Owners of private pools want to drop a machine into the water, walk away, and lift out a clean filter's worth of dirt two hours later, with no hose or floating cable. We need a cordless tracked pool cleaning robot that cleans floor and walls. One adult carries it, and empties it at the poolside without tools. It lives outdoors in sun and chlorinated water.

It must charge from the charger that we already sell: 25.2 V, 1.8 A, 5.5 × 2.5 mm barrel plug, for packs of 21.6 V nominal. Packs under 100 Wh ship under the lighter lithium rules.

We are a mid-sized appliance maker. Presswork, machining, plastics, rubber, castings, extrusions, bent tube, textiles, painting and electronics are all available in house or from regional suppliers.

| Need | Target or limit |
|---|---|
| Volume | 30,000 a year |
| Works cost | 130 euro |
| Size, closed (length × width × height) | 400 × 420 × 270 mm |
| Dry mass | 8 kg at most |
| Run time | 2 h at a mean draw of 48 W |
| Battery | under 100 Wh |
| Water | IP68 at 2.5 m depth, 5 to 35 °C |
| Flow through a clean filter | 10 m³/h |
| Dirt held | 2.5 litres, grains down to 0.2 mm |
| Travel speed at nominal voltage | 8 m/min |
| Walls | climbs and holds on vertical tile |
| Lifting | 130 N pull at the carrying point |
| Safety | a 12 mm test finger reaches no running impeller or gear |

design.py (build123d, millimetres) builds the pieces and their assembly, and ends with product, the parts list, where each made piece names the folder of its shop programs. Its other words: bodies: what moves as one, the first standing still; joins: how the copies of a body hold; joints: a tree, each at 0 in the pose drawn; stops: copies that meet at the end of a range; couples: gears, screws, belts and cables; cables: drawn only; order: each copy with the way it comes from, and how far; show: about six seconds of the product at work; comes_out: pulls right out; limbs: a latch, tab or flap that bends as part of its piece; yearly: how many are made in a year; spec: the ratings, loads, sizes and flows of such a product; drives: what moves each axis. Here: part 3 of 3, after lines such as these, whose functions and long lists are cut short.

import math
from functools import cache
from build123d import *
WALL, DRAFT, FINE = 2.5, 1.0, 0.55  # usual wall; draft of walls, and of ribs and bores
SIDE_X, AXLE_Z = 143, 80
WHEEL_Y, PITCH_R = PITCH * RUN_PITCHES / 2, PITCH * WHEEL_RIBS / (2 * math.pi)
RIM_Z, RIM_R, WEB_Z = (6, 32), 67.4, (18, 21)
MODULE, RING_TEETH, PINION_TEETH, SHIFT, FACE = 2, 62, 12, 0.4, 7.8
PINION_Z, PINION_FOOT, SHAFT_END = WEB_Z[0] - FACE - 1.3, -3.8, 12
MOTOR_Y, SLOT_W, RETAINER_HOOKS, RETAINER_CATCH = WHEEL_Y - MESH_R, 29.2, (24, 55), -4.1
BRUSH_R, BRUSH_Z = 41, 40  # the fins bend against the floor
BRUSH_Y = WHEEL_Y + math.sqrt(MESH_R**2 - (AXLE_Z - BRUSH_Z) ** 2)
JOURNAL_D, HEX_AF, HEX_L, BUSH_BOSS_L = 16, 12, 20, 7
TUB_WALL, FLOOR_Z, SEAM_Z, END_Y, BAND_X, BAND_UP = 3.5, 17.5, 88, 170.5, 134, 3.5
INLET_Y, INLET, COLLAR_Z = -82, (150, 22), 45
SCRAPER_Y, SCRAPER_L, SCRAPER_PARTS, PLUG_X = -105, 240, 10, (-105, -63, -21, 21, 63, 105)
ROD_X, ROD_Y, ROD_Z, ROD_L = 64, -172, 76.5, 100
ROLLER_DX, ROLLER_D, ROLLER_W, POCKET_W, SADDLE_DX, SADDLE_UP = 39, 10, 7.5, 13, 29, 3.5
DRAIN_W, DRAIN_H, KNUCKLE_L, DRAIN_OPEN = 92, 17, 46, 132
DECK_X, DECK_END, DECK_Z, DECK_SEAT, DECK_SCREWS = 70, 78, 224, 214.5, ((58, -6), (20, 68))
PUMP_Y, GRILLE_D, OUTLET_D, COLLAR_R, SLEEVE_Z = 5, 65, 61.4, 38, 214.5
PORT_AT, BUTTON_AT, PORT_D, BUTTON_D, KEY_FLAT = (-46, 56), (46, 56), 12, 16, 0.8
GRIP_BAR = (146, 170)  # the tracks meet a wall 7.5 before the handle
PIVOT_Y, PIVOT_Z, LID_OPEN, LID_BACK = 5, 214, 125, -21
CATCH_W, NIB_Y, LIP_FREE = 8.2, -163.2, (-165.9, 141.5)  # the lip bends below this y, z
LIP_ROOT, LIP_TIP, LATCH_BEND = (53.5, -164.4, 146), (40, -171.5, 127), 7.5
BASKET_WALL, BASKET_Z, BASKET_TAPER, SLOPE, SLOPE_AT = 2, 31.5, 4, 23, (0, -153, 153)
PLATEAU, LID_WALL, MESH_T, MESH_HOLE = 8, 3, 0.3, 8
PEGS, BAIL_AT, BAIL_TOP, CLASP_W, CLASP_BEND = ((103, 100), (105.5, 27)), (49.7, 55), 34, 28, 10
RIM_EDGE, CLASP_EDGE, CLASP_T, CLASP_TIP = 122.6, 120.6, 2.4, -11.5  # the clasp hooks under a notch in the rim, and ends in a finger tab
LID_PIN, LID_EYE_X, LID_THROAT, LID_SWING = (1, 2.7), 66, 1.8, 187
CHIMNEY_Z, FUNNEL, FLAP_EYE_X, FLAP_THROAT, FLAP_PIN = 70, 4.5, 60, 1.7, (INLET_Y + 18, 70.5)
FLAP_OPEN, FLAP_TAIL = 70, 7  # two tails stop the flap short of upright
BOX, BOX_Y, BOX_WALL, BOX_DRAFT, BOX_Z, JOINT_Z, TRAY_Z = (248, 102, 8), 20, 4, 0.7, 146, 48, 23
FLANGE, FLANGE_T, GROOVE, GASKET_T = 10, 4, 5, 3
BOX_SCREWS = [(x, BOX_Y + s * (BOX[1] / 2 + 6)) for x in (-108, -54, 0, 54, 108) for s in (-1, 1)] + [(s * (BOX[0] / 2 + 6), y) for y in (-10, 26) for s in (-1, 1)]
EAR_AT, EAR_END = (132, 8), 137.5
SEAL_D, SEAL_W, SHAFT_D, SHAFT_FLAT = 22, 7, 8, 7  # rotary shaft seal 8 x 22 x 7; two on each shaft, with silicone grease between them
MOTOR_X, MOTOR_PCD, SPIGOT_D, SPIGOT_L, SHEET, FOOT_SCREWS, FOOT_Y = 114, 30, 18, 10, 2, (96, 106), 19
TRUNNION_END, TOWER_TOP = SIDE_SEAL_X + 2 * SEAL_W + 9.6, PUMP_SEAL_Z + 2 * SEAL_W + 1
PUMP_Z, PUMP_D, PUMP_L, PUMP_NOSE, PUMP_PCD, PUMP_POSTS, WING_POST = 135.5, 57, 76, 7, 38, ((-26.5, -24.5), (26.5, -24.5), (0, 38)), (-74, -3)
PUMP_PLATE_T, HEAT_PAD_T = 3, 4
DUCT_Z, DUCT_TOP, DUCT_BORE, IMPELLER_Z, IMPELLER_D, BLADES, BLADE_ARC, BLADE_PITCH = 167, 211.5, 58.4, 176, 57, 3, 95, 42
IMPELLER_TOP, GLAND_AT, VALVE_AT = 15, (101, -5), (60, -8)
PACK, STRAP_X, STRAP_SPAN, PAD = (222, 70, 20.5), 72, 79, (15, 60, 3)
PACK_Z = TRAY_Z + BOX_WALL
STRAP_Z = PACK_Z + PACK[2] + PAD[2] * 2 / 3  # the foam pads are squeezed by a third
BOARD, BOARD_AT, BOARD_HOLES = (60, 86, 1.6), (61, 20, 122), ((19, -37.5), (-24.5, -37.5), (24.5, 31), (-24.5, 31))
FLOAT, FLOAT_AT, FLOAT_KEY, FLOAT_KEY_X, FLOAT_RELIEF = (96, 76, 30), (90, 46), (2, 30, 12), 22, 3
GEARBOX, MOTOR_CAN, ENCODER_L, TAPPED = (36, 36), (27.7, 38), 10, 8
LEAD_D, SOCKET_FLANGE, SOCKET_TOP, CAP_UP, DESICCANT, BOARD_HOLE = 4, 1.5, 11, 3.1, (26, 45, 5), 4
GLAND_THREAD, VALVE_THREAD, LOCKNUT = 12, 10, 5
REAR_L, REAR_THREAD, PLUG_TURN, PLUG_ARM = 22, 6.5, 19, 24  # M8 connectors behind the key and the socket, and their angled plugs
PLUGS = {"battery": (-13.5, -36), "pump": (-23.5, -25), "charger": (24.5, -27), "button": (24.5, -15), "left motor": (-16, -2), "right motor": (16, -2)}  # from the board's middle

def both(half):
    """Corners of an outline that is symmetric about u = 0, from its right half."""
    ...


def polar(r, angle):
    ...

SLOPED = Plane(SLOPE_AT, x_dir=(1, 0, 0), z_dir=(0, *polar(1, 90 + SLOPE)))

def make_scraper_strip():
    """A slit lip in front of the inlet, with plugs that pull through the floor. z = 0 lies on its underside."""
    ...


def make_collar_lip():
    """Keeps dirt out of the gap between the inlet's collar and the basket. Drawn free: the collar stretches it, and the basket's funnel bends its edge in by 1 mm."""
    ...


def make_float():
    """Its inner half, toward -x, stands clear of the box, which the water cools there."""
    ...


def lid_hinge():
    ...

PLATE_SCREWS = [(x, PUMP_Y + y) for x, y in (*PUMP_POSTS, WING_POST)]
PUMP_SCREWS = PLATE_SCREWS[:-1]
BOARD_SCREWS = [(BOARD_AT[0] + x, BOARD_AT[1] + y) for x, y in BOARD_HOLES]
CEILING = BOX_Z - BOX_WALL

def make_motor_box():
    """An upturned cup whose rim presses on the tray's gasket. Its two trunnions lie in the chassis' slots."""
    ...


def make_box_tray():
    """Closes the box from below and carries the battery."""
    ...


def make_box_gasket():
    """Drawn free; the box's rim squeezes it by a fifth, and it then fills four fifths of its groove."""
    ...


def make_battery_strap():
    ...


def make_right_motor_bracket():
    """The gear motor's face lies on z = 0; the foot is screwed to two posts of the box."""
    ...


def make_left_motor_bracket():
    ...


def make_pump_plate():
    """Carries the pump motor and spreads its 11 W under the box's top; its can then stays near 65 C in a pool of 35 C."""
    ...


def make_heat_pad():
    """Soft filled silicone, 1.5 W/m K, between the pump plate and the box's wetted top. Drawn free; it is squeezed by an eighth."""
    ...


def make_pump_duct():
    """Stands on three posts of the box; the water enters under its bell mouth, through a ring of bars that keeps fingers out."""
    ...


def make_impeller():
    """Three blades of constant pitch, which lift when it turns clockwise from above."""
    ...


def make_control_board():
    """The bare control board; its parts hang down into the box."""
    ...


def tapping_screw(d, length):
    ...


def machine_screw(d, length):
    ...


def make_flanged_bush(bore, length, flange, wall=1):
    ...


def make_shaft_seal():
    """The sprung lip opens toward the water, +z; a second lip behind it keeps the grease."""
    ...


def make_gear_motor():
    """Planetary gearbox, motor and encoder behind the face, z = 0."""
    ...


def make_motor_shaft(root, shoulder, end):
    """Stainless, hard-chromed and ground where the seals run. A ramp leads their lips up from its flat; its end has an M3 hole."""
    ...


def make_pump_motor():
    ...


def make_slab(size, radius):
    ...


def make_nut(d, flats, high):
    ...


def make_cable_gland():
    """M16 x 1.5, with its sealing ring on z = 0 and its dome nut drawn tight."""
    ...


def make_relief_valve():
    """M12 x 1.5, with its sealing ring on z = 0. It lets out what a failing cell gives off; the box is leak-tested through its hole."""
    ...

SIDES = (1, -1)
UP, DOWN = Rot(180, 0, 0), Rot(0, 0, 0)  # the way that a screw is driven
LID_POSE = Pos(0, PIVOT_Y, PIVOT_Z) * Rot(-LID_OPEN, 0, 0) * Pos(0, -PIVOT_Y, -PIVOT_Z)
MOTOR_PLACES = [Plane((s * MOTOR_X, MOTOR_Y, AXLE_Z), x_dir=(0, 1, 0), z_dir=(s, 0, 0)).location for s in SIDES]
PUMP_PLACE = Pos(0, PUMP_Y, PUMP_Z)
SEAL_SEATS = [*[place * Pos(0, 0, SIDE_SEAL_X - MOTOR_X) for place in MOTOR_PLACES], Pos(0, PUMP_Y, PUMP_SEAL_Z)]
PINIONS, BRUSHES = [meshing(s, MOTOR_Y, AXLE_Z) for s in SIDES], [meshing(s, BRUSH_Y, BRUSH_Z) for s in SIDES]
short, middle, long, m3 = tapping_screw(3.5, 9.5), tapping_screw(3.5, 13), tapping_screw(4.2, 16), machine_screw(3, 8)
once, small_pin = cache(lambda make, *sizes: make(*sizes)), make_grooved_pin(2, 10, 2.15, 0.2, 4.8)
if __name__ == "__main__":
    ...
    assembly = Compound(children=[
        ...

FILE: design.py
        Pos(0, SCRAPER_Y, FLOOR_Z) * make_scraper_strip(),  # Scraper strip-1
        Location() * make_collar_lip(),  # Collar lip-1
        *[Pos(s * FLOAT_AT[0], FLOAT_AT[1], BOX_Z) * Rot(0, 0, 90 - 90 * s) * once(make_float) for s in SIDES],  # Float
        Location() * make_motor_box(),  # Motor box-1
        Location() * make_box_tray(),  # Box tray-1
        Pos(0, 0, JOINT_Z - GROOVE) * make_box_gasket(),  # Box gasket-1
        *[Pos(x, y, JOINT_Z - FLANGE_T) * UP * middle for x, y in BOX_SCREWS],  # Box screw
        *[Pos(x, y, JOINT_Z + FLANGE_T) * DOWN * tapping_screw(4.2, 19) for x, y in both([EAR_AT])],  # Ear screw
        Pos(0, BOX_Y, PACK_Z) * make_slab(PACK, 2),  # Battery pack-1
        *[Pos(s * STRAP_X, BOX_Y, STRAP_Z) * once(make_battery_strap) for s in SIDES],  # Battery strap
        *[Pos(s * STRAP_X, BOX_Y, STRAP_Z - PAD[2]) * once(make_slab, PAD, 0.3) for s in SIDES],  # Strap pad
        *[Pos(s * STRAP_X, BOX_Y + k * STRAP_SPAN / 2, STRAP_Z + WALL) * DOWN * short for s in SIDES for k in SIDES],  # Strap screw
        Pos(DESICCANT[0] / 2 + 2 - PACK[0] / 2, BOX_Y, PACK_Z + PACK[2]) * make_slab(DESICCANT, 1.5),  # Desiccant bag-1
        Pos(*BOARD_AT) * UP * make_control_board(),  # Control board-1
        *[Pos(x, y, BOARD_AT[2] - BOARD[2]) * UP * short for x, y in BOARD_SCREWS],  # Board screw
        *[Pos(x, y, BOX_Z) * once(make_cable_gland) for x, y in both([GLAND_AT])],  # Cable gland
        *[Pos(x, y, CEILING) * once(make_nut, 16, 22, LOCKNUT) for x, y in both([GLAND_AT])],  # Gland nut
        Pos(*VALVE_AT, BOX_Z) * make_relief_valve(),  # Relief valve-1
        Pos(*VALVE_AT, CEILING) * make_nut(12, 17, LOCKNUT),  # Valve nut-1
        *[place * once(make_gear_motor) for place in MOTOR_PLACES],  # Gear motor
        *[place * once(make_motor_shaft, MOTOR_X - SIDE_X - 8, PINION_FOOT, SHAFT_END) for place in PINIONS],  # Gear motor shaft
        MOTOR_PLACES[0] * make_right_motor_bracket(),  # Right motor bracket-1
        MOTOR_PLACES[1] * make_left_motor_bracket(),  # Left motor bracket-1
        *[place * Pos(*polar(MOTOR_PCD / 2, 45 + 90 * k), SHEET) * m3 for place in MOTOR_PLACES for k in range(4)],  # Motor screw
        *[Pos(s * x, FOOT_Y, AXLE_Z - SHEET / 2) * UP * short for s in SIDES for x in FOOT_SCREWS],  # Foot screw
        *[seat * Pos(0, 0, z) * once(make_shaft_seal) for seat in SEAL_SEATS for z in (0, SEAL_W)],  # Shaft seal
        *[place * Pos(0, 0, TRUNNION_END - MOTOR_X) * once(make_flanged_bush, JOURNAL_D, 12, 28, (SEAL_D - JOURNAL_D) / 2) for place in MOTOR_PLACES],  # Pinion bush
        PUMP_PLACE * make_pump_motor(),  # Pump motor-1
        PUMP_PLACE * make_motor_shaft(-20, IMPELLER_Z - PUMP_Z, IMPELLER_Z + IMPELLER_TOP - PUMP_Z),  # Pump motor shaft-1
        PUMP_PLACE * make_pump_plate(),  # Pump plate-1
        PUMP_PLACE * Pos(0, 0, PUMP_PLATE_T) * make_heat_pad(),  # Heat pad-1
        *[PUMP_PLACE * Pos(*polar(PUMP_PCD / 2, 90 * k), PUMP_PLATE_T) * machine_screw(4, 10) for k in range(4)],  # Pump screw
        *[Pos(x, y, PUMP_Z) * UP * middle for x, y in PLATE_SCREWS],  # Plate screw
        Pos(0, PUMP_Y, IMPELLER_Z) * make_impeller(),  # Impeller-1
        Pos(0, PUMP_Y, IMPELLER_Z + IMPELLER_TOP + 3) * m3,  # Impeller screw-1
        Pos(0, PUMP_Y, DUCT_Z) * make_pump_duct(),  # Pump duct-1
        *[Pos(x, y, DUCT_Z + 3) * DOWN * middle for x, y in PUMP_SCREWS],  # Duct screw
    ])


def copies(name, *numbers):
    """Copies by number, or by the first and last of a run."""
    return [f"{name}-{k}" for k in range(numbers[0], numbers[-1] + 1)]


def made(name, material, finish, **more):
    return {name: {"folder": name.lower().replace(" ", "_"), "material": material, "finish": finish, **more}}


def standard(size, *names):
    return {name: {"bought": size, "material": "stainless steel 316", "finish": "stainless steel"} for name in names}


def thread(male, d, pitch, z0, z1, at=(0, 0)):
    return {"male": male, "d": d, "pitch": pitch, "from": [*at, z0], "to": [*at, z1]}


def hinge(name, at, axis=(1, 0, 0), on="frame", **more):
    return {"name": name, "type": "hinge", "on": on, "moves": name, "at": list(at), "axis": list(axis), **more}


def put(what, way=None, travel=30, **more):
    return {"put": [what] if isinstance(what, str) else what, **({"from": list(way), "travel": travel} if way else {}), **more}


def group(name, *steps):
    return {"group": name, "steps": list(steps)}


def cable(d, finish, *points):
    return {"d": d, "finish": finish, "through": [["frame", list(at), list(way)] for at, way in points]}


def plug(name):
    """A cable's last point, in its socket under the board."""
    return (BOARD_AT[0] + PLUGS[name][0], BOARD_AT[1] + PLUGS[name][1], BOARD_AT[2] - BOARD[2] - 5), ABOVE


def deck_lead(s, at):
    """From a plug under the deck, through a service loop that lets the top be lifted off and laid aside, past a hinge arm and down through a gland."""
    x, y, z = s * GLAND_AT[0], GLAND_AT[1], DECK_Z - REAR_L + REAR_THREAD - PLUG_TURN
    loop = [((at[0], at[1] + PLUG_ARM, z), BEHIND), ((at[0], 108, z - 28), BELOW), ((at[0], 108, 140), BELOW), (((at[0] + x) / 2, 108, 113), (s, 0, 0)), ((x, 108, 140), ABOVE), ((x, 108, 164), ABOVE)]
    return [*loop, ((x, 80, 192), AHEAD), ((x, y + 17, 192), AHEAD), ((x, y, BOX_Z + 26), BELOW), ((x, y, BOX_Z - GLAND_THREAD - 4), BELOW)]


ABOVE, BELOW, AHEAD, BEHIND, TO_RIGHT, TO_LEFT = (0, 0, 1), (0, 0, -1), (0, -1, 0), (0, 1, 0), (1, 0, 0), (-1, 0, 0)
HANDS = [(1, "right", 1), (2, "left", -1)]  # copy, name, side
LID_TOP, LID_UNDER = (0, *polar(1, 90 - LID_OPEN)), (0, *polar(-1, 90 - LID_OPEN))
SLOPE_TOP, SLOPE_UNDER = tuple(SLOPED.z_dir), tuple(-SLOPED.z_dir)
# The motors are ordered with the nose, tapped holes and shaft that are drawn; their speeds are at 24 V, those under "drives" at 21.6 V.
GEAR_MOTOR = "planetary gear motor 36 mm, 24 V, 120 rpm, 0.6 N m, 51:1, Hall encoder, suppressed, long hard-chromed stainless shaft"
PUMP_MOTOR = "DC motor 57 mm, 24 V, 45 W, 3000 rpm, two ball bearings, suppressed, long hard-chromed stainless shaft"
BUTTON, SOCKET = "piezo push button 16 mm, IP68, light ring, M8 connector", "DC charging socket 5.5 x 2.5, IP68, 30 V 3 A, potted, M8 connector"
LEAD = "moulded cable plug M8 A, 4 pins, angled, 30 V, 3 A, IP68, with 4 mm PUR lead"
REAR = thread(False, 8, 1, -REAR_L, REAR_THREAD + 0.5 - REAR_L)
GLAND = "submersible gland M16 x 1.5, long thread, with reducing insert for 2 to 6 mm leads, nylon, IP68"
VALVE = "pressure relief valve M12 x 1.5, opens outward at 0.3 bar, nylon, IP68"


def side_steps(n, s):
    """Running gear of one side, from the chassis outward."""
    out, ends = (s, 0, 0), lambda name: [f"{name}-{n}", f"{name}-{n + 2}"]
    return [put(f"Brush gear-{n}", out, 60), put(f"Brush screw-{n}", out, 70), put(ends("Wheel bush"), out, 40), put([f"Drive wheel-{n}", f"Idler-{n}"], out, 40),
            put(ends("Wheel disc"), out), put(ends("Wheel screw"), out), put(f"Track-{n}", out, 60), put(ends("Wheel cover"), out, 40), put(f"Side panel-{n}", out, 40),
            put(copies("Panel screw", 2 * n - 1, 2 * n), out, 45), put(copies("Panel cap", 2 * n - 1, 2 * n), out)]


def motor_steps(n, hand, s):
    out = (s, 0, 0)
    return [group(f"{hand} motor", put([f"Gear motor-{n}", f"Gear motor shaft-{n}"]), put(f"{hand.title()} motor bracket-1", out, 50), put(copies("Motor screw", 4 * n - 3, 4 * n), out)),
            put(f"@{hand} motor", path=[[-s * 48, 0, 0], [0, 0, -80]]), put(copies("Foot screw", 2 * n - 1, 2 * n), BELOW, 50),
            *[put(copy, out, 45) for copy in (*copies("Shaft seal", 2 * n - 1, 2 * n), f"Pinion bush-{n}")]]


def hinge_steps(n, hand, s):
    return [group(f"{hand} hinge", put(f"Hinge bracket-{n}"), put(f"Hinge arm-{n}", AHEAD, 60), put(f"Hinge pin-{n}", (s, 0, 0))),
            put(f"@{hand} hinge", path=[[0, -12, -6], [0, 0, -1.2], [-s * 25, 0, 0], [0, -90, 0], [0, 0, 90]]), put(copies("Bracket screw", 2 * n - 1, 2 * n), BELOW)]


def rod_steps(n, hand, s):
    return [group(f"{hand} rod", put(f"Roller rod-{n}"), put(f"Drain flap-{n}", TO_RIGHT, 100), put(f"Guide roller-{2 * n - 1}", TO_RIGHT), put(f"Guide roller-{2 * n}", TO_LEFT)),
            put(f"@{hand} rod", AHEAD), put(copies("Rod screw", 2 * n - 1, 2 * n), AHEAD)]


def brush_steps(n, hand, s):
    out, inward = (s, 0, 0), (-s, 0, 0)
    return [group(f"{hand} brush", put(f"Brush core-{n}"), put(f"Brush skin-{n}", inward, 140), put(f"Inner brush bush-{n}", inward), put(f"Brush hub-{n}", out, 40)),
            put(f"@{hand} brush", out)]


def strap_steps(n, hand, s):
    return [group(f"{hand} strap", put(f"Battery strap-{n}"), put(f"Strap pad-{n}", BELOW)), put(f"@{hand} strap", ABOVE)]


def each_side(steps):
    return [step for hand in HANDS for step in steps(*hand)]


product = {
    "name": "Tracked pool cleaning robot",
    "yearly": 30000,
    "pieces": {
        **made("Chassis", "ABS", "black plastic"), **made("Shell", "ABS", "#b9bcc0 paint"), **made("Pump deck", "ABS", "#b9bcc0 paint"),
        **made("Carry handle", "ASA", "#3a3d42 plastic"), **made("Outlet grille", "ASA", "#1478d2 plastic"), **made("Pump duct", "ABS", "#1478d2 plastic"),
        **made("Top lid", "ASA", "#8a8c96 plastic"), **made("Lid trim", "ASA", "#1478d2 plastic"),
        **made("Hinge arm", "PBT-GF30", "#d4d6e6 plastic"), **made("Hinge bracket", "acetal (POM)", "#d4d6e6 plastic"),
        **made("Filter basket", "PP", "#d4d6e6 plastic"), **made("Basket lid", "PP", "#d4d6e6 plastic"), **made("Basket handle", "PP", "#d4d6e6 plastic"),
        **made("Clasp screen", "PP", "#d4d6e6 plastic"),
        **made("Inlet flap", "acetal (POM)", "black plastic"),
        **made("Back mesh", "fabric", "#8fa3c0 fabric"), **made("Front mesh", "fabric", "#8fa3c0 fabric"), **made("Side mesh", "fabric", "#8fa3c0 fabric"),
        **made("Lid mesh", "fabric", "#8fa3c0 fabric"),
        **made("Track", "TPE", "#3c4048 rubber"), **made("Drive wheel", "acetal (POM)", "#26282c plastic"), **made("Idler", "acetal (POM)", "#26282c plastic"),
        **made("Wheel bush", "HDPE", "white plastic"), **made("Wheel disc", "acetal (POM)", "#26282c plastic"), **made("Wheel cover", "ASA", "#26282c plastic"),
        **made("Side panel", "ASA", "#26282c plastic"), **made("Panel cap", "TPE", "#26282c rubber"), **made("Gear retainer", "ABS", "black plastic"),
        **made("Pinion", "acetal (POM)", "white plastic"), **made("Brush gear", "acetal (POM)", "white plastic"), **made("Brush hub", "ABS", "black plastic"),
        **made("Brush core", "ABS", "black plastic"), **made("Brush skin", "TPE", "#1478d2 rubber"), **made("Brush support", "acetal (POM)", "black plastic"),
        **made("Guide roller", "acetal (POM)", "black plastic"), **made("Drain flap", "ABS", "black plastic"), **made("Scraper strip", "TPE", "#3c4048 rubber"),
        **made("Collar lip", "TPE", "#3c4048 rubber"),
        **made("Float", "foam", "black foam"),
        **made("Motor box", "PC-ABS V0", "#26282c plastic"), **made("Box tray", "PC-ABS V0", "#26282c plastic"), **made("Box gasket", "silicone", "#c8503c rubber"),
        **made("Battery strap", "ABS", "black plastic"), **made("Pump plate", "aluminium 5052-H32", "aluminium"), **made("Heat pad", "silicone", "#8a94a6 rubber"),
        **made("Right motor bracket", "galvanised steel DX51D", "zinc steel"), **made("Left motor bracket", "galvanised steel DX51D", "zinc steel"),
        **made("Impeller", "PA6-GF30", "black plastic"), **made("Control board", "FR4", "green"),
        **standard("TAPPING 4.2x16", "Shell screw", "Handle screw", "Wheel screw", "Panel screw"), **standard("TAPPING 4.2x19", "Ear screw"),
        **standard("TAPPING 3.5x13", "Basket handle screw", "Brush screw", "Support screw", "Box screw", "Duct screw", "Plate screw"),
        **standard("TAPPING 3.5x9.5", "Deck screw", "Arm screw", "Bracket screw", "Strap screw", "Board screw", "Foot screw"),
        **standard("TAPPING 2.9x6.5", "Rod screw"), **standard("ground stainless steel shaft 3 x 100", "Roller rod"),
        **standard("ISO7045 M3x8 with thread lock", "Motor screw", "Pinion screw", "Impeller screw"), **standard("ISO7045 M4x10 with thread lock", "Pump screw"),
        **standard("grooved pin 4 x 20, half-length grooves, ISO 8745", "Hinge pin"), **standard("grooved pin 2 x 10, half-length grooves, ISO 8745", "Flap pin", "Basket lid pin"),
        **standard("grooved pin 8 x 40, centre grooves, ISO 8742", "Brush axle"),
        "Strap pad": {"bought": "self-adhesive EPDM foam strip 15 x 60 x 3", "material": "foam", "finish": "black foam", "grams": 0.4},
        "Lead plug": {"bought": LEAD, "material": "TPU, stainless steel ring", "finish": "black plastic", "grams": 6, "threads": [thread(True, 8, 1, 0, REAR_THREAD)]},
        "Inner brush bush": {"bought": "flanged plain bush 8 x 10 x 10, flange 15, plastic", "material": "filled pa6 with solid lubricant", "finish": "dark grey plastic", "grams": 0.55},
        "Outer brush bush": {"bought": "flanged plain bush 16 x 18 x 12, flange 24, plastic", "material": "filled pa6 with solid lubricant", "finish": "dark grey plastic", "grams": 1.2},
        "Pinion bush": {"bought": "flanged plain bush 16 x 22 x 12, flange 28, plastic", "material": "filled pa6 with solid lubricant", "finish": "dark grey plastic", "grams": 3.4},
        "Shaft seal": {"bought": "rotary shaft seal 8 x 22 x 7, type AS (twin lip), nbr, stainless steel 316 spring", "material": "rubber", "finish": "black rubber", "grams": 5.1},

        "Cap O-ring": {"bought": "ORING 16x2", "material": "rubber EPDM", "finish": "black rubber"},
        "Gear motor": {"bought": GEAR_MOTOR, "material": "steel and zinc", "finish": "grey zinc steel", "grams": 310,
                       "threads": [thread(False, 3, 0.5, 0, -TAPPED, polar(MOTOR_PCD / 2, 45 + 90 * k)) for k in range(4)]},
        "Gear motor shaft": {"bought": GEAR_MOTOR, "material": "stainless steel 316", "finish": "stainless steel", "grams": 19, "threads": [thread(False, 3, 0.5, SHAFT_END, SHAFT_END - TAPPED)]},
        "Pump motor": {"bought": PUMP_MOTOR, "material": "zinc steel", "finish": "grey zinc steel", "grams": 900,
                       "threads": [thread(False, 4, 0.7, 0, -TAPPED, polar(PUMP_PCD / 2, 90 * k)) for k in range(4)]},
        "Pump motor shaft": {"bought": PUMP_MOTOR, "material": "stainless steel 316", "finish": "stainless steel", "grams": 32,
                             "threads": [thread(False, 3, 0.5, IMPELLER_Z + IMPELLER_TOP - PUMP_Z, IMPELLER_Z + IMPELLER_TOP - PUMP_Z - TAPPED)]},
        "Battery pack": {"bought": "Li-ion battery pack 21.6 V 4.6 Ah, 6S2P 18650, with protection board and thermistor", "material": "cells in PVC sleeve", "finish": "#2a62b8 plastic", "grams": 620},
        "Desiccant bag": {"bought": "silica gel bag 5 g, self-adhesive", "material": "paper", "finish": "white", "grams": 5},
        "Cable gland": {"bought": GLAND, "material": "pa6", "finish": "light grey plastic", "grams": 7.2, "threads": [thread(True, 16, 1.5, 0, -GLAND_THREAD)]},
        "Gland nut": {"bought": "locknut M16 x 1.5, nylon", "material": "pa6", "finish": "light grey plastic", "grams": 1.4, "threads": [thread(False, 16, 1.5, 0, -LOCKNUT)]},
        "Relief valve": {"bought": VALVE, "material": "pa6", "finish": "black plastic", "grams": 3, "threads": [thread(True, 12, 1.5, 0, -VALVE_THREAD)]},
        "Valve nut": {"bought": "locknut M12 x 1.5, nylon", "material": "pa6", "finish": "black plastic", "grams": 0.8, "threads": [thread(False, 12, 1.5, 0, -LOCKNUT)]},
        "Charging socket": {"bought": SOCKET, "material": "pa6, glass-filled", "finish": "black plastic", "grams": 9,
                            "threads": [thread(True, 12, 1, 0, -12), thread(True, 16, 1.5, SOCKET_TOP, SOCKET_FLANGE), REAR]},
        "Port cap": {"bought": "sealing cap M16 x 1.5 for IP68 sockets, nylon", "material": "pa6", "finish": "black plastic", "grams": 3, "threads": [thread(False, 16, 1.5, 0, SOCKET_TOP - CAP_UP)]},
        "Socket nut": {"bought": "locknut M12 x 1, stainless", "material": "stainless steel 316", "finish": "stainless steel", "grams": 4.4, "threads": [thread(False, 12, 1, 0, -4)]},
        "Power button": {"bought": BUTTON, "material": "stainless steel 316", "finish": "stainless steel", "grams": 16, "threads": [thread(True, 16, 1, 0, -14), REAR]},
        "Button nut": {"bought": "locknut M16 x 1, stainless", "material": "stainless steel 316", "finish": "stainless steel", "grams": 2.4, "threads": [thread(False, 16, 1, 0, -3)]},
    },
    "bodies": {
        "frame": ["Chassis-1"],
        "top lid": ["Top lid-1", "Lid trim-1", *copies("Hinge arm", 1, 2), *copies("Arm screw", 1, 4)],
        "basket": ["Filter basket-1", "Back mesh-1", "Front mesh-1", *copies("Side mesh", 1, 2), *copies("Basket lid pin", 1, 2)],
        "basket lid": ["Basket lid-1", "Lid mesh-1", "Clasp screen-1", "Basket handle-1", *copies("Basket handle screw", 1, 2)],
        "inlet flap": ["Inlet flap-1", *copies("Flap pin", 1, 2)],
        "port cap": ["Port cap-1"],
        "impeller": ["Impeller-1", "Impeller screw-1", "Pump motor shaft-1"],
        **{f"{hand} wheel": [f"Drive wheel-{n}", f"Wheel cover-{n}"] for n, hand, _ in HANDS},
        **{f"{hand} idler": [f"Idler-{n}", f"Wheel cover-{n + 2}"] for n, hand, _ in HANDS},
        **{f"{hand} pinion": [f"{name}-{n}" for name in ("Pinion", "Pinion screw", "Gear motor shaft")] for n, hand, _ in HANDS},
        **{f"{hand} brush": [f"{name}-{n}" for name in ("Brush gear", "Brush screw", "Brush hub", "Brush core", "Brush skin", "Inner brush bush")] for n, hand, _ in HANDS},
        **{f"{hand} drain flap": [f"Drain flap-{n}"] for n, hand, _ in HANDS},
        **{f"roller {n}": [f"Guide roller-{n}"] for n in range(1, 5)},
    },
    "joins": [
        ["Outlet grille-1", "Pump deck-1", "snap"], ["Lid trim-1", "Top lid-1", "snap"], ["Brush axle-1", "Brush support-1", "press"],
        ["Desiccant bag-1", "Battery pack-1", "glue"], ["Scraper strip-1", "Chassis-1", "snap"], ["Collar lip-1", "Chassis-1", "press"],
        # a hot die melts the PP into the weave of each mesh
        *[[mesh_copy, "Filter basket-1", "weld"] for mesh_copy in ("Back mesh-1", "Front mesh-1", "Side mesh-1", "Side mesh-2")], ["Lid mesh-1", "Basket lid-1", "weld"], ["Clasp screen-1", "Basket lid-1", "weld"],
        *[[f"Shaft seal-{n}", "Motor box-1", "press"] for n in range(1, 7)], *[[f"Panel cap-{n}", f"Side panel-{(n + 1) // 2}", "press"] for n in range(1, 5)],
        *[join for n in (1, 2) for join in (
            [f"Hinge pin-{n}", f"Hinge bracket-{n}", "press"], [f"Flap pin-{n}", "Inlet flap-1", "press"], [f"Basket lid pin-{n}", "Filter basket-1", "press"],
            [f"Wheel cover-{n}", f"Drive wheel-{n}", "snap"], [f"Wheel cover-{n + 2}", f"Idler-{n}", "snap"], [f"Strap pad-{n}", f"Battery strap-{n}", "glue"],
            [f"Pinion bush-{n}", "Motor box-1", "press"], [f"Outer brush bush-{n}", "Chassis-1", "press"], [f"Inner brush bush-{n}", f"Brush core-{n}", "press"], [f"Brush skin-{n}", f"Brush core-{n}", "press"])],
    ],
    "joints": [
        hinge("top lid", (0, PIVOT_Y, PIVOT_Z), range=[0, LID_OPEN], after={"lid latch": LATCH_BEND}),
        {"name": "basket", "type": "slide", "on": "frame", "moves": "basket", "at": [0, INLET_Y, BASKET_Z], "axis": [0, 0, 1], "range": [0, 200], "comes_out": True},
        hinge("basket lid", lid_hinge(), on="basket", range=[0, LID_SWING], after={"basket": 200, "basket clasp": CLASP_BEND}, holds_by="hand"),
        hinge("inlet flap", (0, *FLAP_PIN), TO_LEFT, on="basket", range=[0, FLAP_OPEN], holds_by="load"),
        {"name": "port cap", "type": "screw", "on": "frame", "moves": "port cap", "at": [*PORT_AT, DECK_Z], "axis": [0, 0, 1], "pitch": 1.5, "range": [0, 2160], "comes_out": True},
        hinge("impeller", (0, PUMP_Y, IMPELLER_Z), BELOW),
        *[joint for _, hand, s in HANDS for joint in (
            hinge(f"{hand} wheel", (s * (SIDE_X + WEB_Z[0]), WHEEL_Y, AXLE_Z), TO_LEFT), hinge(f"{hand} idler", (s * (SIDE_X + WEB_Z[0]), -WHEEL_Y, AXLE_Z), TO_LEFT),
            hinge(f"{hand} pinion", (s * MOTOR_X, MOTOR_Y, AXLE_Z), TO_LEFT), hinge(f"{hand} brush", (s * SIDE_X, BRUSH_Y, BRUSH_Z), TO_LEFT),
            hinge(f"{hand} drain flap", (s * ROD_X, ROD_Y, ROD_Z), TO_LEFT, range=[0, DRAIN_OPEN], holds_by="load"))],
        *[hinge(f"roller {n}", (x, ROD_Y, ROD_Z)) for n, x in enumerate([s * ROD_X + k * ROLLER_DX for s in SIDES for k in SIDES], 1)],
    ],
    "limbs": [
        {"name": "lid latch", "of": "Top lid-1", "box": [[-LIP_ROOT[0], -180, 120], [LIP_ROOT[0], -158, LIP_FREE[1]]], "at": list((LID_POSE * Pos(0, *LIP_FREE)).position), "axis": [-1, 0, 0], "range": [0, LATCH_BEND]},
        {"name": "basket clasp", "of": "Basket lid-1", "box": [[-CLASP_W / 2 - 0.5, CLASP_EDGE - 3, CLASP_TIP - 1], [CLASP_W / 2 + 0.5, CLASP_EDGE + 4, PLATEAU - CLASP_T - 0.1]],
         "at": list(SLOPED.from_local_coords((0, CLASP_EDGE - 0.6, PLATEAU - CLASP_T - 0.1))), "axis": [1, 0, 0], "range": [0, CLASP_BEND]},
    ],
    "stops": [{"joint": "top lid", "at": 0, "between": ["Hinge arm-1", "Shell-1"]}, {"joint": "top lid", "at": LID_OPEN, "between": ["Top lid-1", "Shell-1"]},
              {"joint": "basket", "at": 0, "between": ["Filter basket-1", "Chassis-1"]}, {"joint": "basket lid", "at": 0, "between": ["Basket lid-1", "Filter basket-1"]},
              *[{"joint": "inlet flap", "at": end, "between": ["Inlet flap-1", "Filter basket-1"]} for end in (0, FLAP_OPEN)]],
    "couples": [couple for n, hand, _ in HANDS for couple in (
        {"follows": f"{hand} pinion", "drive": f"{hand} wheel", "ratio": RING_TEETH / PINION_TEETH, "between": [f"Pinion-{n}", f"Drive wheel-{n}"]},
        {"follows": f"{hand} brush", "drive": f"{hand} wheel", "ratio": RING_TEETH / PINION_TEETH, "between": [f"Brush gear-{n}", f"Drive wheel-{n}"]},
        {"follows": f"{hand} idler", "drive": f"{hand} wheel", "between": [f"Idler-{n}", f"Drive wheel-{n}"], "belt": f"Track-{n}"})],
    "drives": [*[{"joint": f"{hand} wheel", "by": [f"Gear motor-{n}", f"Gear motor shaft-{n}"], "rated": 2.3, "peak": 6, "speed": 125} for n, hand, _ in HANDS],
               {"joint": "impeller", "by": ["Pump motor-1", "Pump motor shaft-1"], "rated": 0.14, "peak": 0.3, "speed": 16200}],
    # Battery: 21.6 V (25.2 full), 2.2 A mean and 8.6 A peak, by the battery lead, which also carries its thermistor, to J1 and a 10 A fuse.
    # Motor rail: from there through the main switch Q2. The key (right plug and gland, J3) works it by the latch U7: a press switches on, and the next
    # cuts all drives and the logic within a second, whatever the controller does. The controller switches off after a run. Off, the board takes 11 uA.
    # Logic rail: 3.3 V, 0.5 A, from the motor rail by the converter U2; it feeds the controller, the gyroscope, the Hall encoders and the key's light.
    # Pump motor, 1.8 A at work and 2.6 A rated: switch Q1, which U6 limits to 5.6 A, J6, pump lead. The controller stops a pump that runs dry.
    # Gear motors, 0.2 A at work, 0.6 A rated and 1.5 A peak: bridges U4 and U5, J4 and J5, six-core leads that also carry the encoders.
    # Charger, 25.2 V 1.8 A: left plug and gland, J2, a 3 A fuse and the switch Q4, which opens over 27.5 V, and for a full, hot or cold pack.
    "cables": [
        # the battery lead's loop reaches J1 with the tray 100 below the box
        cable(4, "red rubber", ((46, 10, PACK_Z + PACK[2]), ABOVE), ((61, 10, 64), TO_RIGHT), ((98, 10, 64), TO_RIGHT), ((112, -4, 65), AHEAD), ((98, -18, 66), TO_LEFT),
              ((64, -18, 68), TO_LEFT), ((46, -16, 88), ABOVE), plug("battery")),
        cable(3.5, "black rubber", ((PUMP_D / 2, PUMP_Y, 74), TO_RIGHT), ((42, 0, 90), ABOVE), plug("pump")),
        # the right motor's lead leaves toward the tray, so that it clears the pump motor as the gear motor is slid in
        cable(4, "white rubber", ((35, MOTOR_Y, AXLE_Z - MOTOR_CAN[0] / 2 + 1), BELOW), ((44, 38, 54), (0.7, -0.7, 0)), ((58, 24, 68), (0.5, -0.4, 0.8)),
              ((77, 18, 104), ABOVE), plug("right motor")),
        cable(4, "white rubber", ((-35, MOTOR_Y, AXLE_Z + MOTOR_CAN[0] / 2 - 1), ABOVE), ((-20, MOTOR_Y, 107), TO_RIGHT), ((15, 45, 102), TO_RIGHT), ((36, 26, 96), (0.7, -0.7, 0)), plug("left motor")),
        cable(LEAD_D, "black rubber", *deck_lead(1, BUTTON_AT), ((108, -10, 100), BELOW), ((95, -3, 84), (-0.9, 0.4, 0)), ((82, 4, 99), ABOVE), plug("button")),
        cable(LEAD_D, "black rubber", *deck_lead(-1, PORT_AT), ((-84, -2, 113), TO_RIGHT), ((-48, 24, 113), (0.6, 0.8, 0)), ((-10, 54, 113), TO_RIGHT),
              ((35, 50, 108), (0.9, -0.4, 0)), ((64, 20, 96), (0.5, -0.8, -0.2)), ((78, -2, 96), (0.6, -0.6, 0.4)), plug("charger")),
    ],
    "order": [
        put("Chassis-1"), put("Scraper strip-1", BELOW), put("Collar lip-1", ABOVE), put("Outer brush bush-1", TO_RIGHT), put("Outer brush bush-2", TO_LEFT), *each_side(rod_steps),
        group("motor unit",
              put("Motor box-1"), put([*copies("Cable gland", 1, 2), "Relief valve-1"], ABOVE), put([*copies("Gland nut", 1, 2), "Valve nut-1"], BELOW, 100),
              group("pump", put(["Pump motor-1", "Pump motor shaft-1"]), put("Pump plate-1", ABOVE, 70), put(copies("Pump screw", 1, 4), ABOVE), put("Heat pad-1", ABOVE, 70)),
              put("@pump", BELOW, 150), put(copies("Plate screw", 1, 4), BELOW, 100), put("Shaft seal-5", ABOVE, 60), put("Shaft seal-6", ABOVE, 60),
              put("Control board-1", BELOW, 90), put(copies("Board screw", 1, 4), BELOW, 90), *each_side(motor_steps),
              group("tray", put("Box tray-1"), put("Box gasket-1", ABOVE), put("Battery pack-1", ABOVE),
                    *each_side(strap_steps), put(copies("Strap screw", 1, 4), ABOVE), put("Desiccant bag-1", ABOVE)),
              put("@tray", BELOW, 40), put(copies("Box screw", 1, len(BOX_SCREWS)), BELOW),  # the battery is plugged in before the tray comes up
              *each_side(lambda n, hand, s: [put(f"Pinion-{n}", (s, 0, 0)), put(f"Pinion screw-{n}", (s, 0, 0))]),
              put("Impeller-1", ABOVE), put("Impeller screw-1", ABOVE), put("Pump duct-1", ABOVE, 60), put(copies("Duct screw", 1, 3), ABOVE, 70)),
        put("@motor unit", ABOVE, 160), put(copies("Ear screw", 1, 2), ABOVE, 130), put(copies("Gear retainer", 1, 2), ABOVE, 90), put(copies("Float", 1, 2), ABOVE, 80),
        group("top",
              put("Shell-1"), put("Carry handle-1", ABOVE), put(copies("Handle screw", 1, 4), BELOW),
              group("deck", put("Pump deck-1"), put(["Charging socket-1", "Power button-1"], ABOVE), put(["Socket nut-1", "Button nut-1"], BELOW), put("Outlet grille-1", ABOVE)),
              put("@deck", ABOVE, 40), *each_side(hinge_steps), put(copies("Deck screw", 1, 4), BELOW), put("Cap O-ring-1", ABOVE), put("Port cap-1", ABOVE),
              group("lid", put("Top lid-1"), put("Lid trim-1", LID_TOP)), put("@lid", path=[[0, *polar(3, 90 - LID_OPEN)], [0, *polar(80, 180 - LID_OPEN)]]), put(copies("Arm screw", 1, 4), LID_UNDER),
              put(copies("Lead plug", 1, 2), BELOW)),  # their leads, 350 long, hang from the box's glands, and the top lies beside the chassis for this
        put("@top", ABOVE, 150), put(copies("Shell screw", 1, 6), BELOW, 150),
        group("brushes", put("Brush support-1"), put("Brush axle-1", TO_RIGHT, 40), *each_side(brush_steps)),
        put("@brushes", BELOW, 100), put(copies("Support screw", 1, 2), BELOW, 100), *each_side(lambda n, hand, s: side_steps(n, s)),
        group("filter",
              put("Filter basket-1"), put("Back mesh-1", path=[[0, -3, 0], [0, 0, 180]]), put("Front mesh-1", path=[[0, 6, 0], [0, 0, 180]]),
              put("Side mesh-1", path=[[-6, 0, 0], [0, 0, 180]]), put("Side mesh-2", path=[[6, 0, 0], [0, 0, 180]]), put("Inlet flap-1", ABOVE, 150),
              put("Flap pin-1", path=[[-11, 0, 0], [0, 0, 150]]), put("Flap pin-2", path=[[11, 0, 0], [0, 0, 150]]),
              group("filter lid", put("Basket lid-1"), put("Lid mesh-1", SLOPE_UNDER), put("Clasp screen-1", SLOPE_UNDER), put("Basket handle-1", SLOPE_TOP), put(copies("Basket handle screw", 1, 2), SLOPE_UNDER)),
              put("@filter lid", SLOPE_TOP), put("Basket lid pin-1", TO_RIGHT, 70), put("Basket lid pin-2", TO_LEFT, 70)),
        put("@filter", ABOVE, 220),
    ],
    "show": [
        {"move": {"top lid": LID_OPEN}, "seconds": 1},
        {"move": {"right wheel": 300, "left wheel": 300, "impeller": 3600, "inlet flap": 60}, "seconds": 2.4, "steady": True},
        {"move": {"right wheel": 450, "left wheel": 150, "impeller": 5400}, "seconds": 1.2, "steady": True},
        {"move": {"top lid": 0, "inlet flap": 0}, "seconds": 1},
        {"move": {"basket": 180}, "seconds": 1},
    ],
    # The watts are its mean draw over the two hours; with all motors at their ratings it takes 82.
    "spec": {"grams": 8000, "volts": 21.6, "watts": 48, "ip": 68, "run_hours": 2, "depth_m": 2.5, "use": "outdoor, wet", "celsius": [5, 35],
             "loads": [{"on": "Carry handle-1", "newtons": 130, "way": [0, 1, 0], "at": [0, sum(GRIP_BAR) / 2, 230]}],
             # the water takes many gaps side by side, 20 cm2 at the least; the bore is the width of one
             "flows": [{"of": "water", "bar": 0.05, "in": [0, INLET_Y, FLOOR_Z + 3], "out": [13, PUMP_Y, DECK_Z - 6], "open": {"inlet flap": FLAP_OPEN}, "bore": 10}]},
}
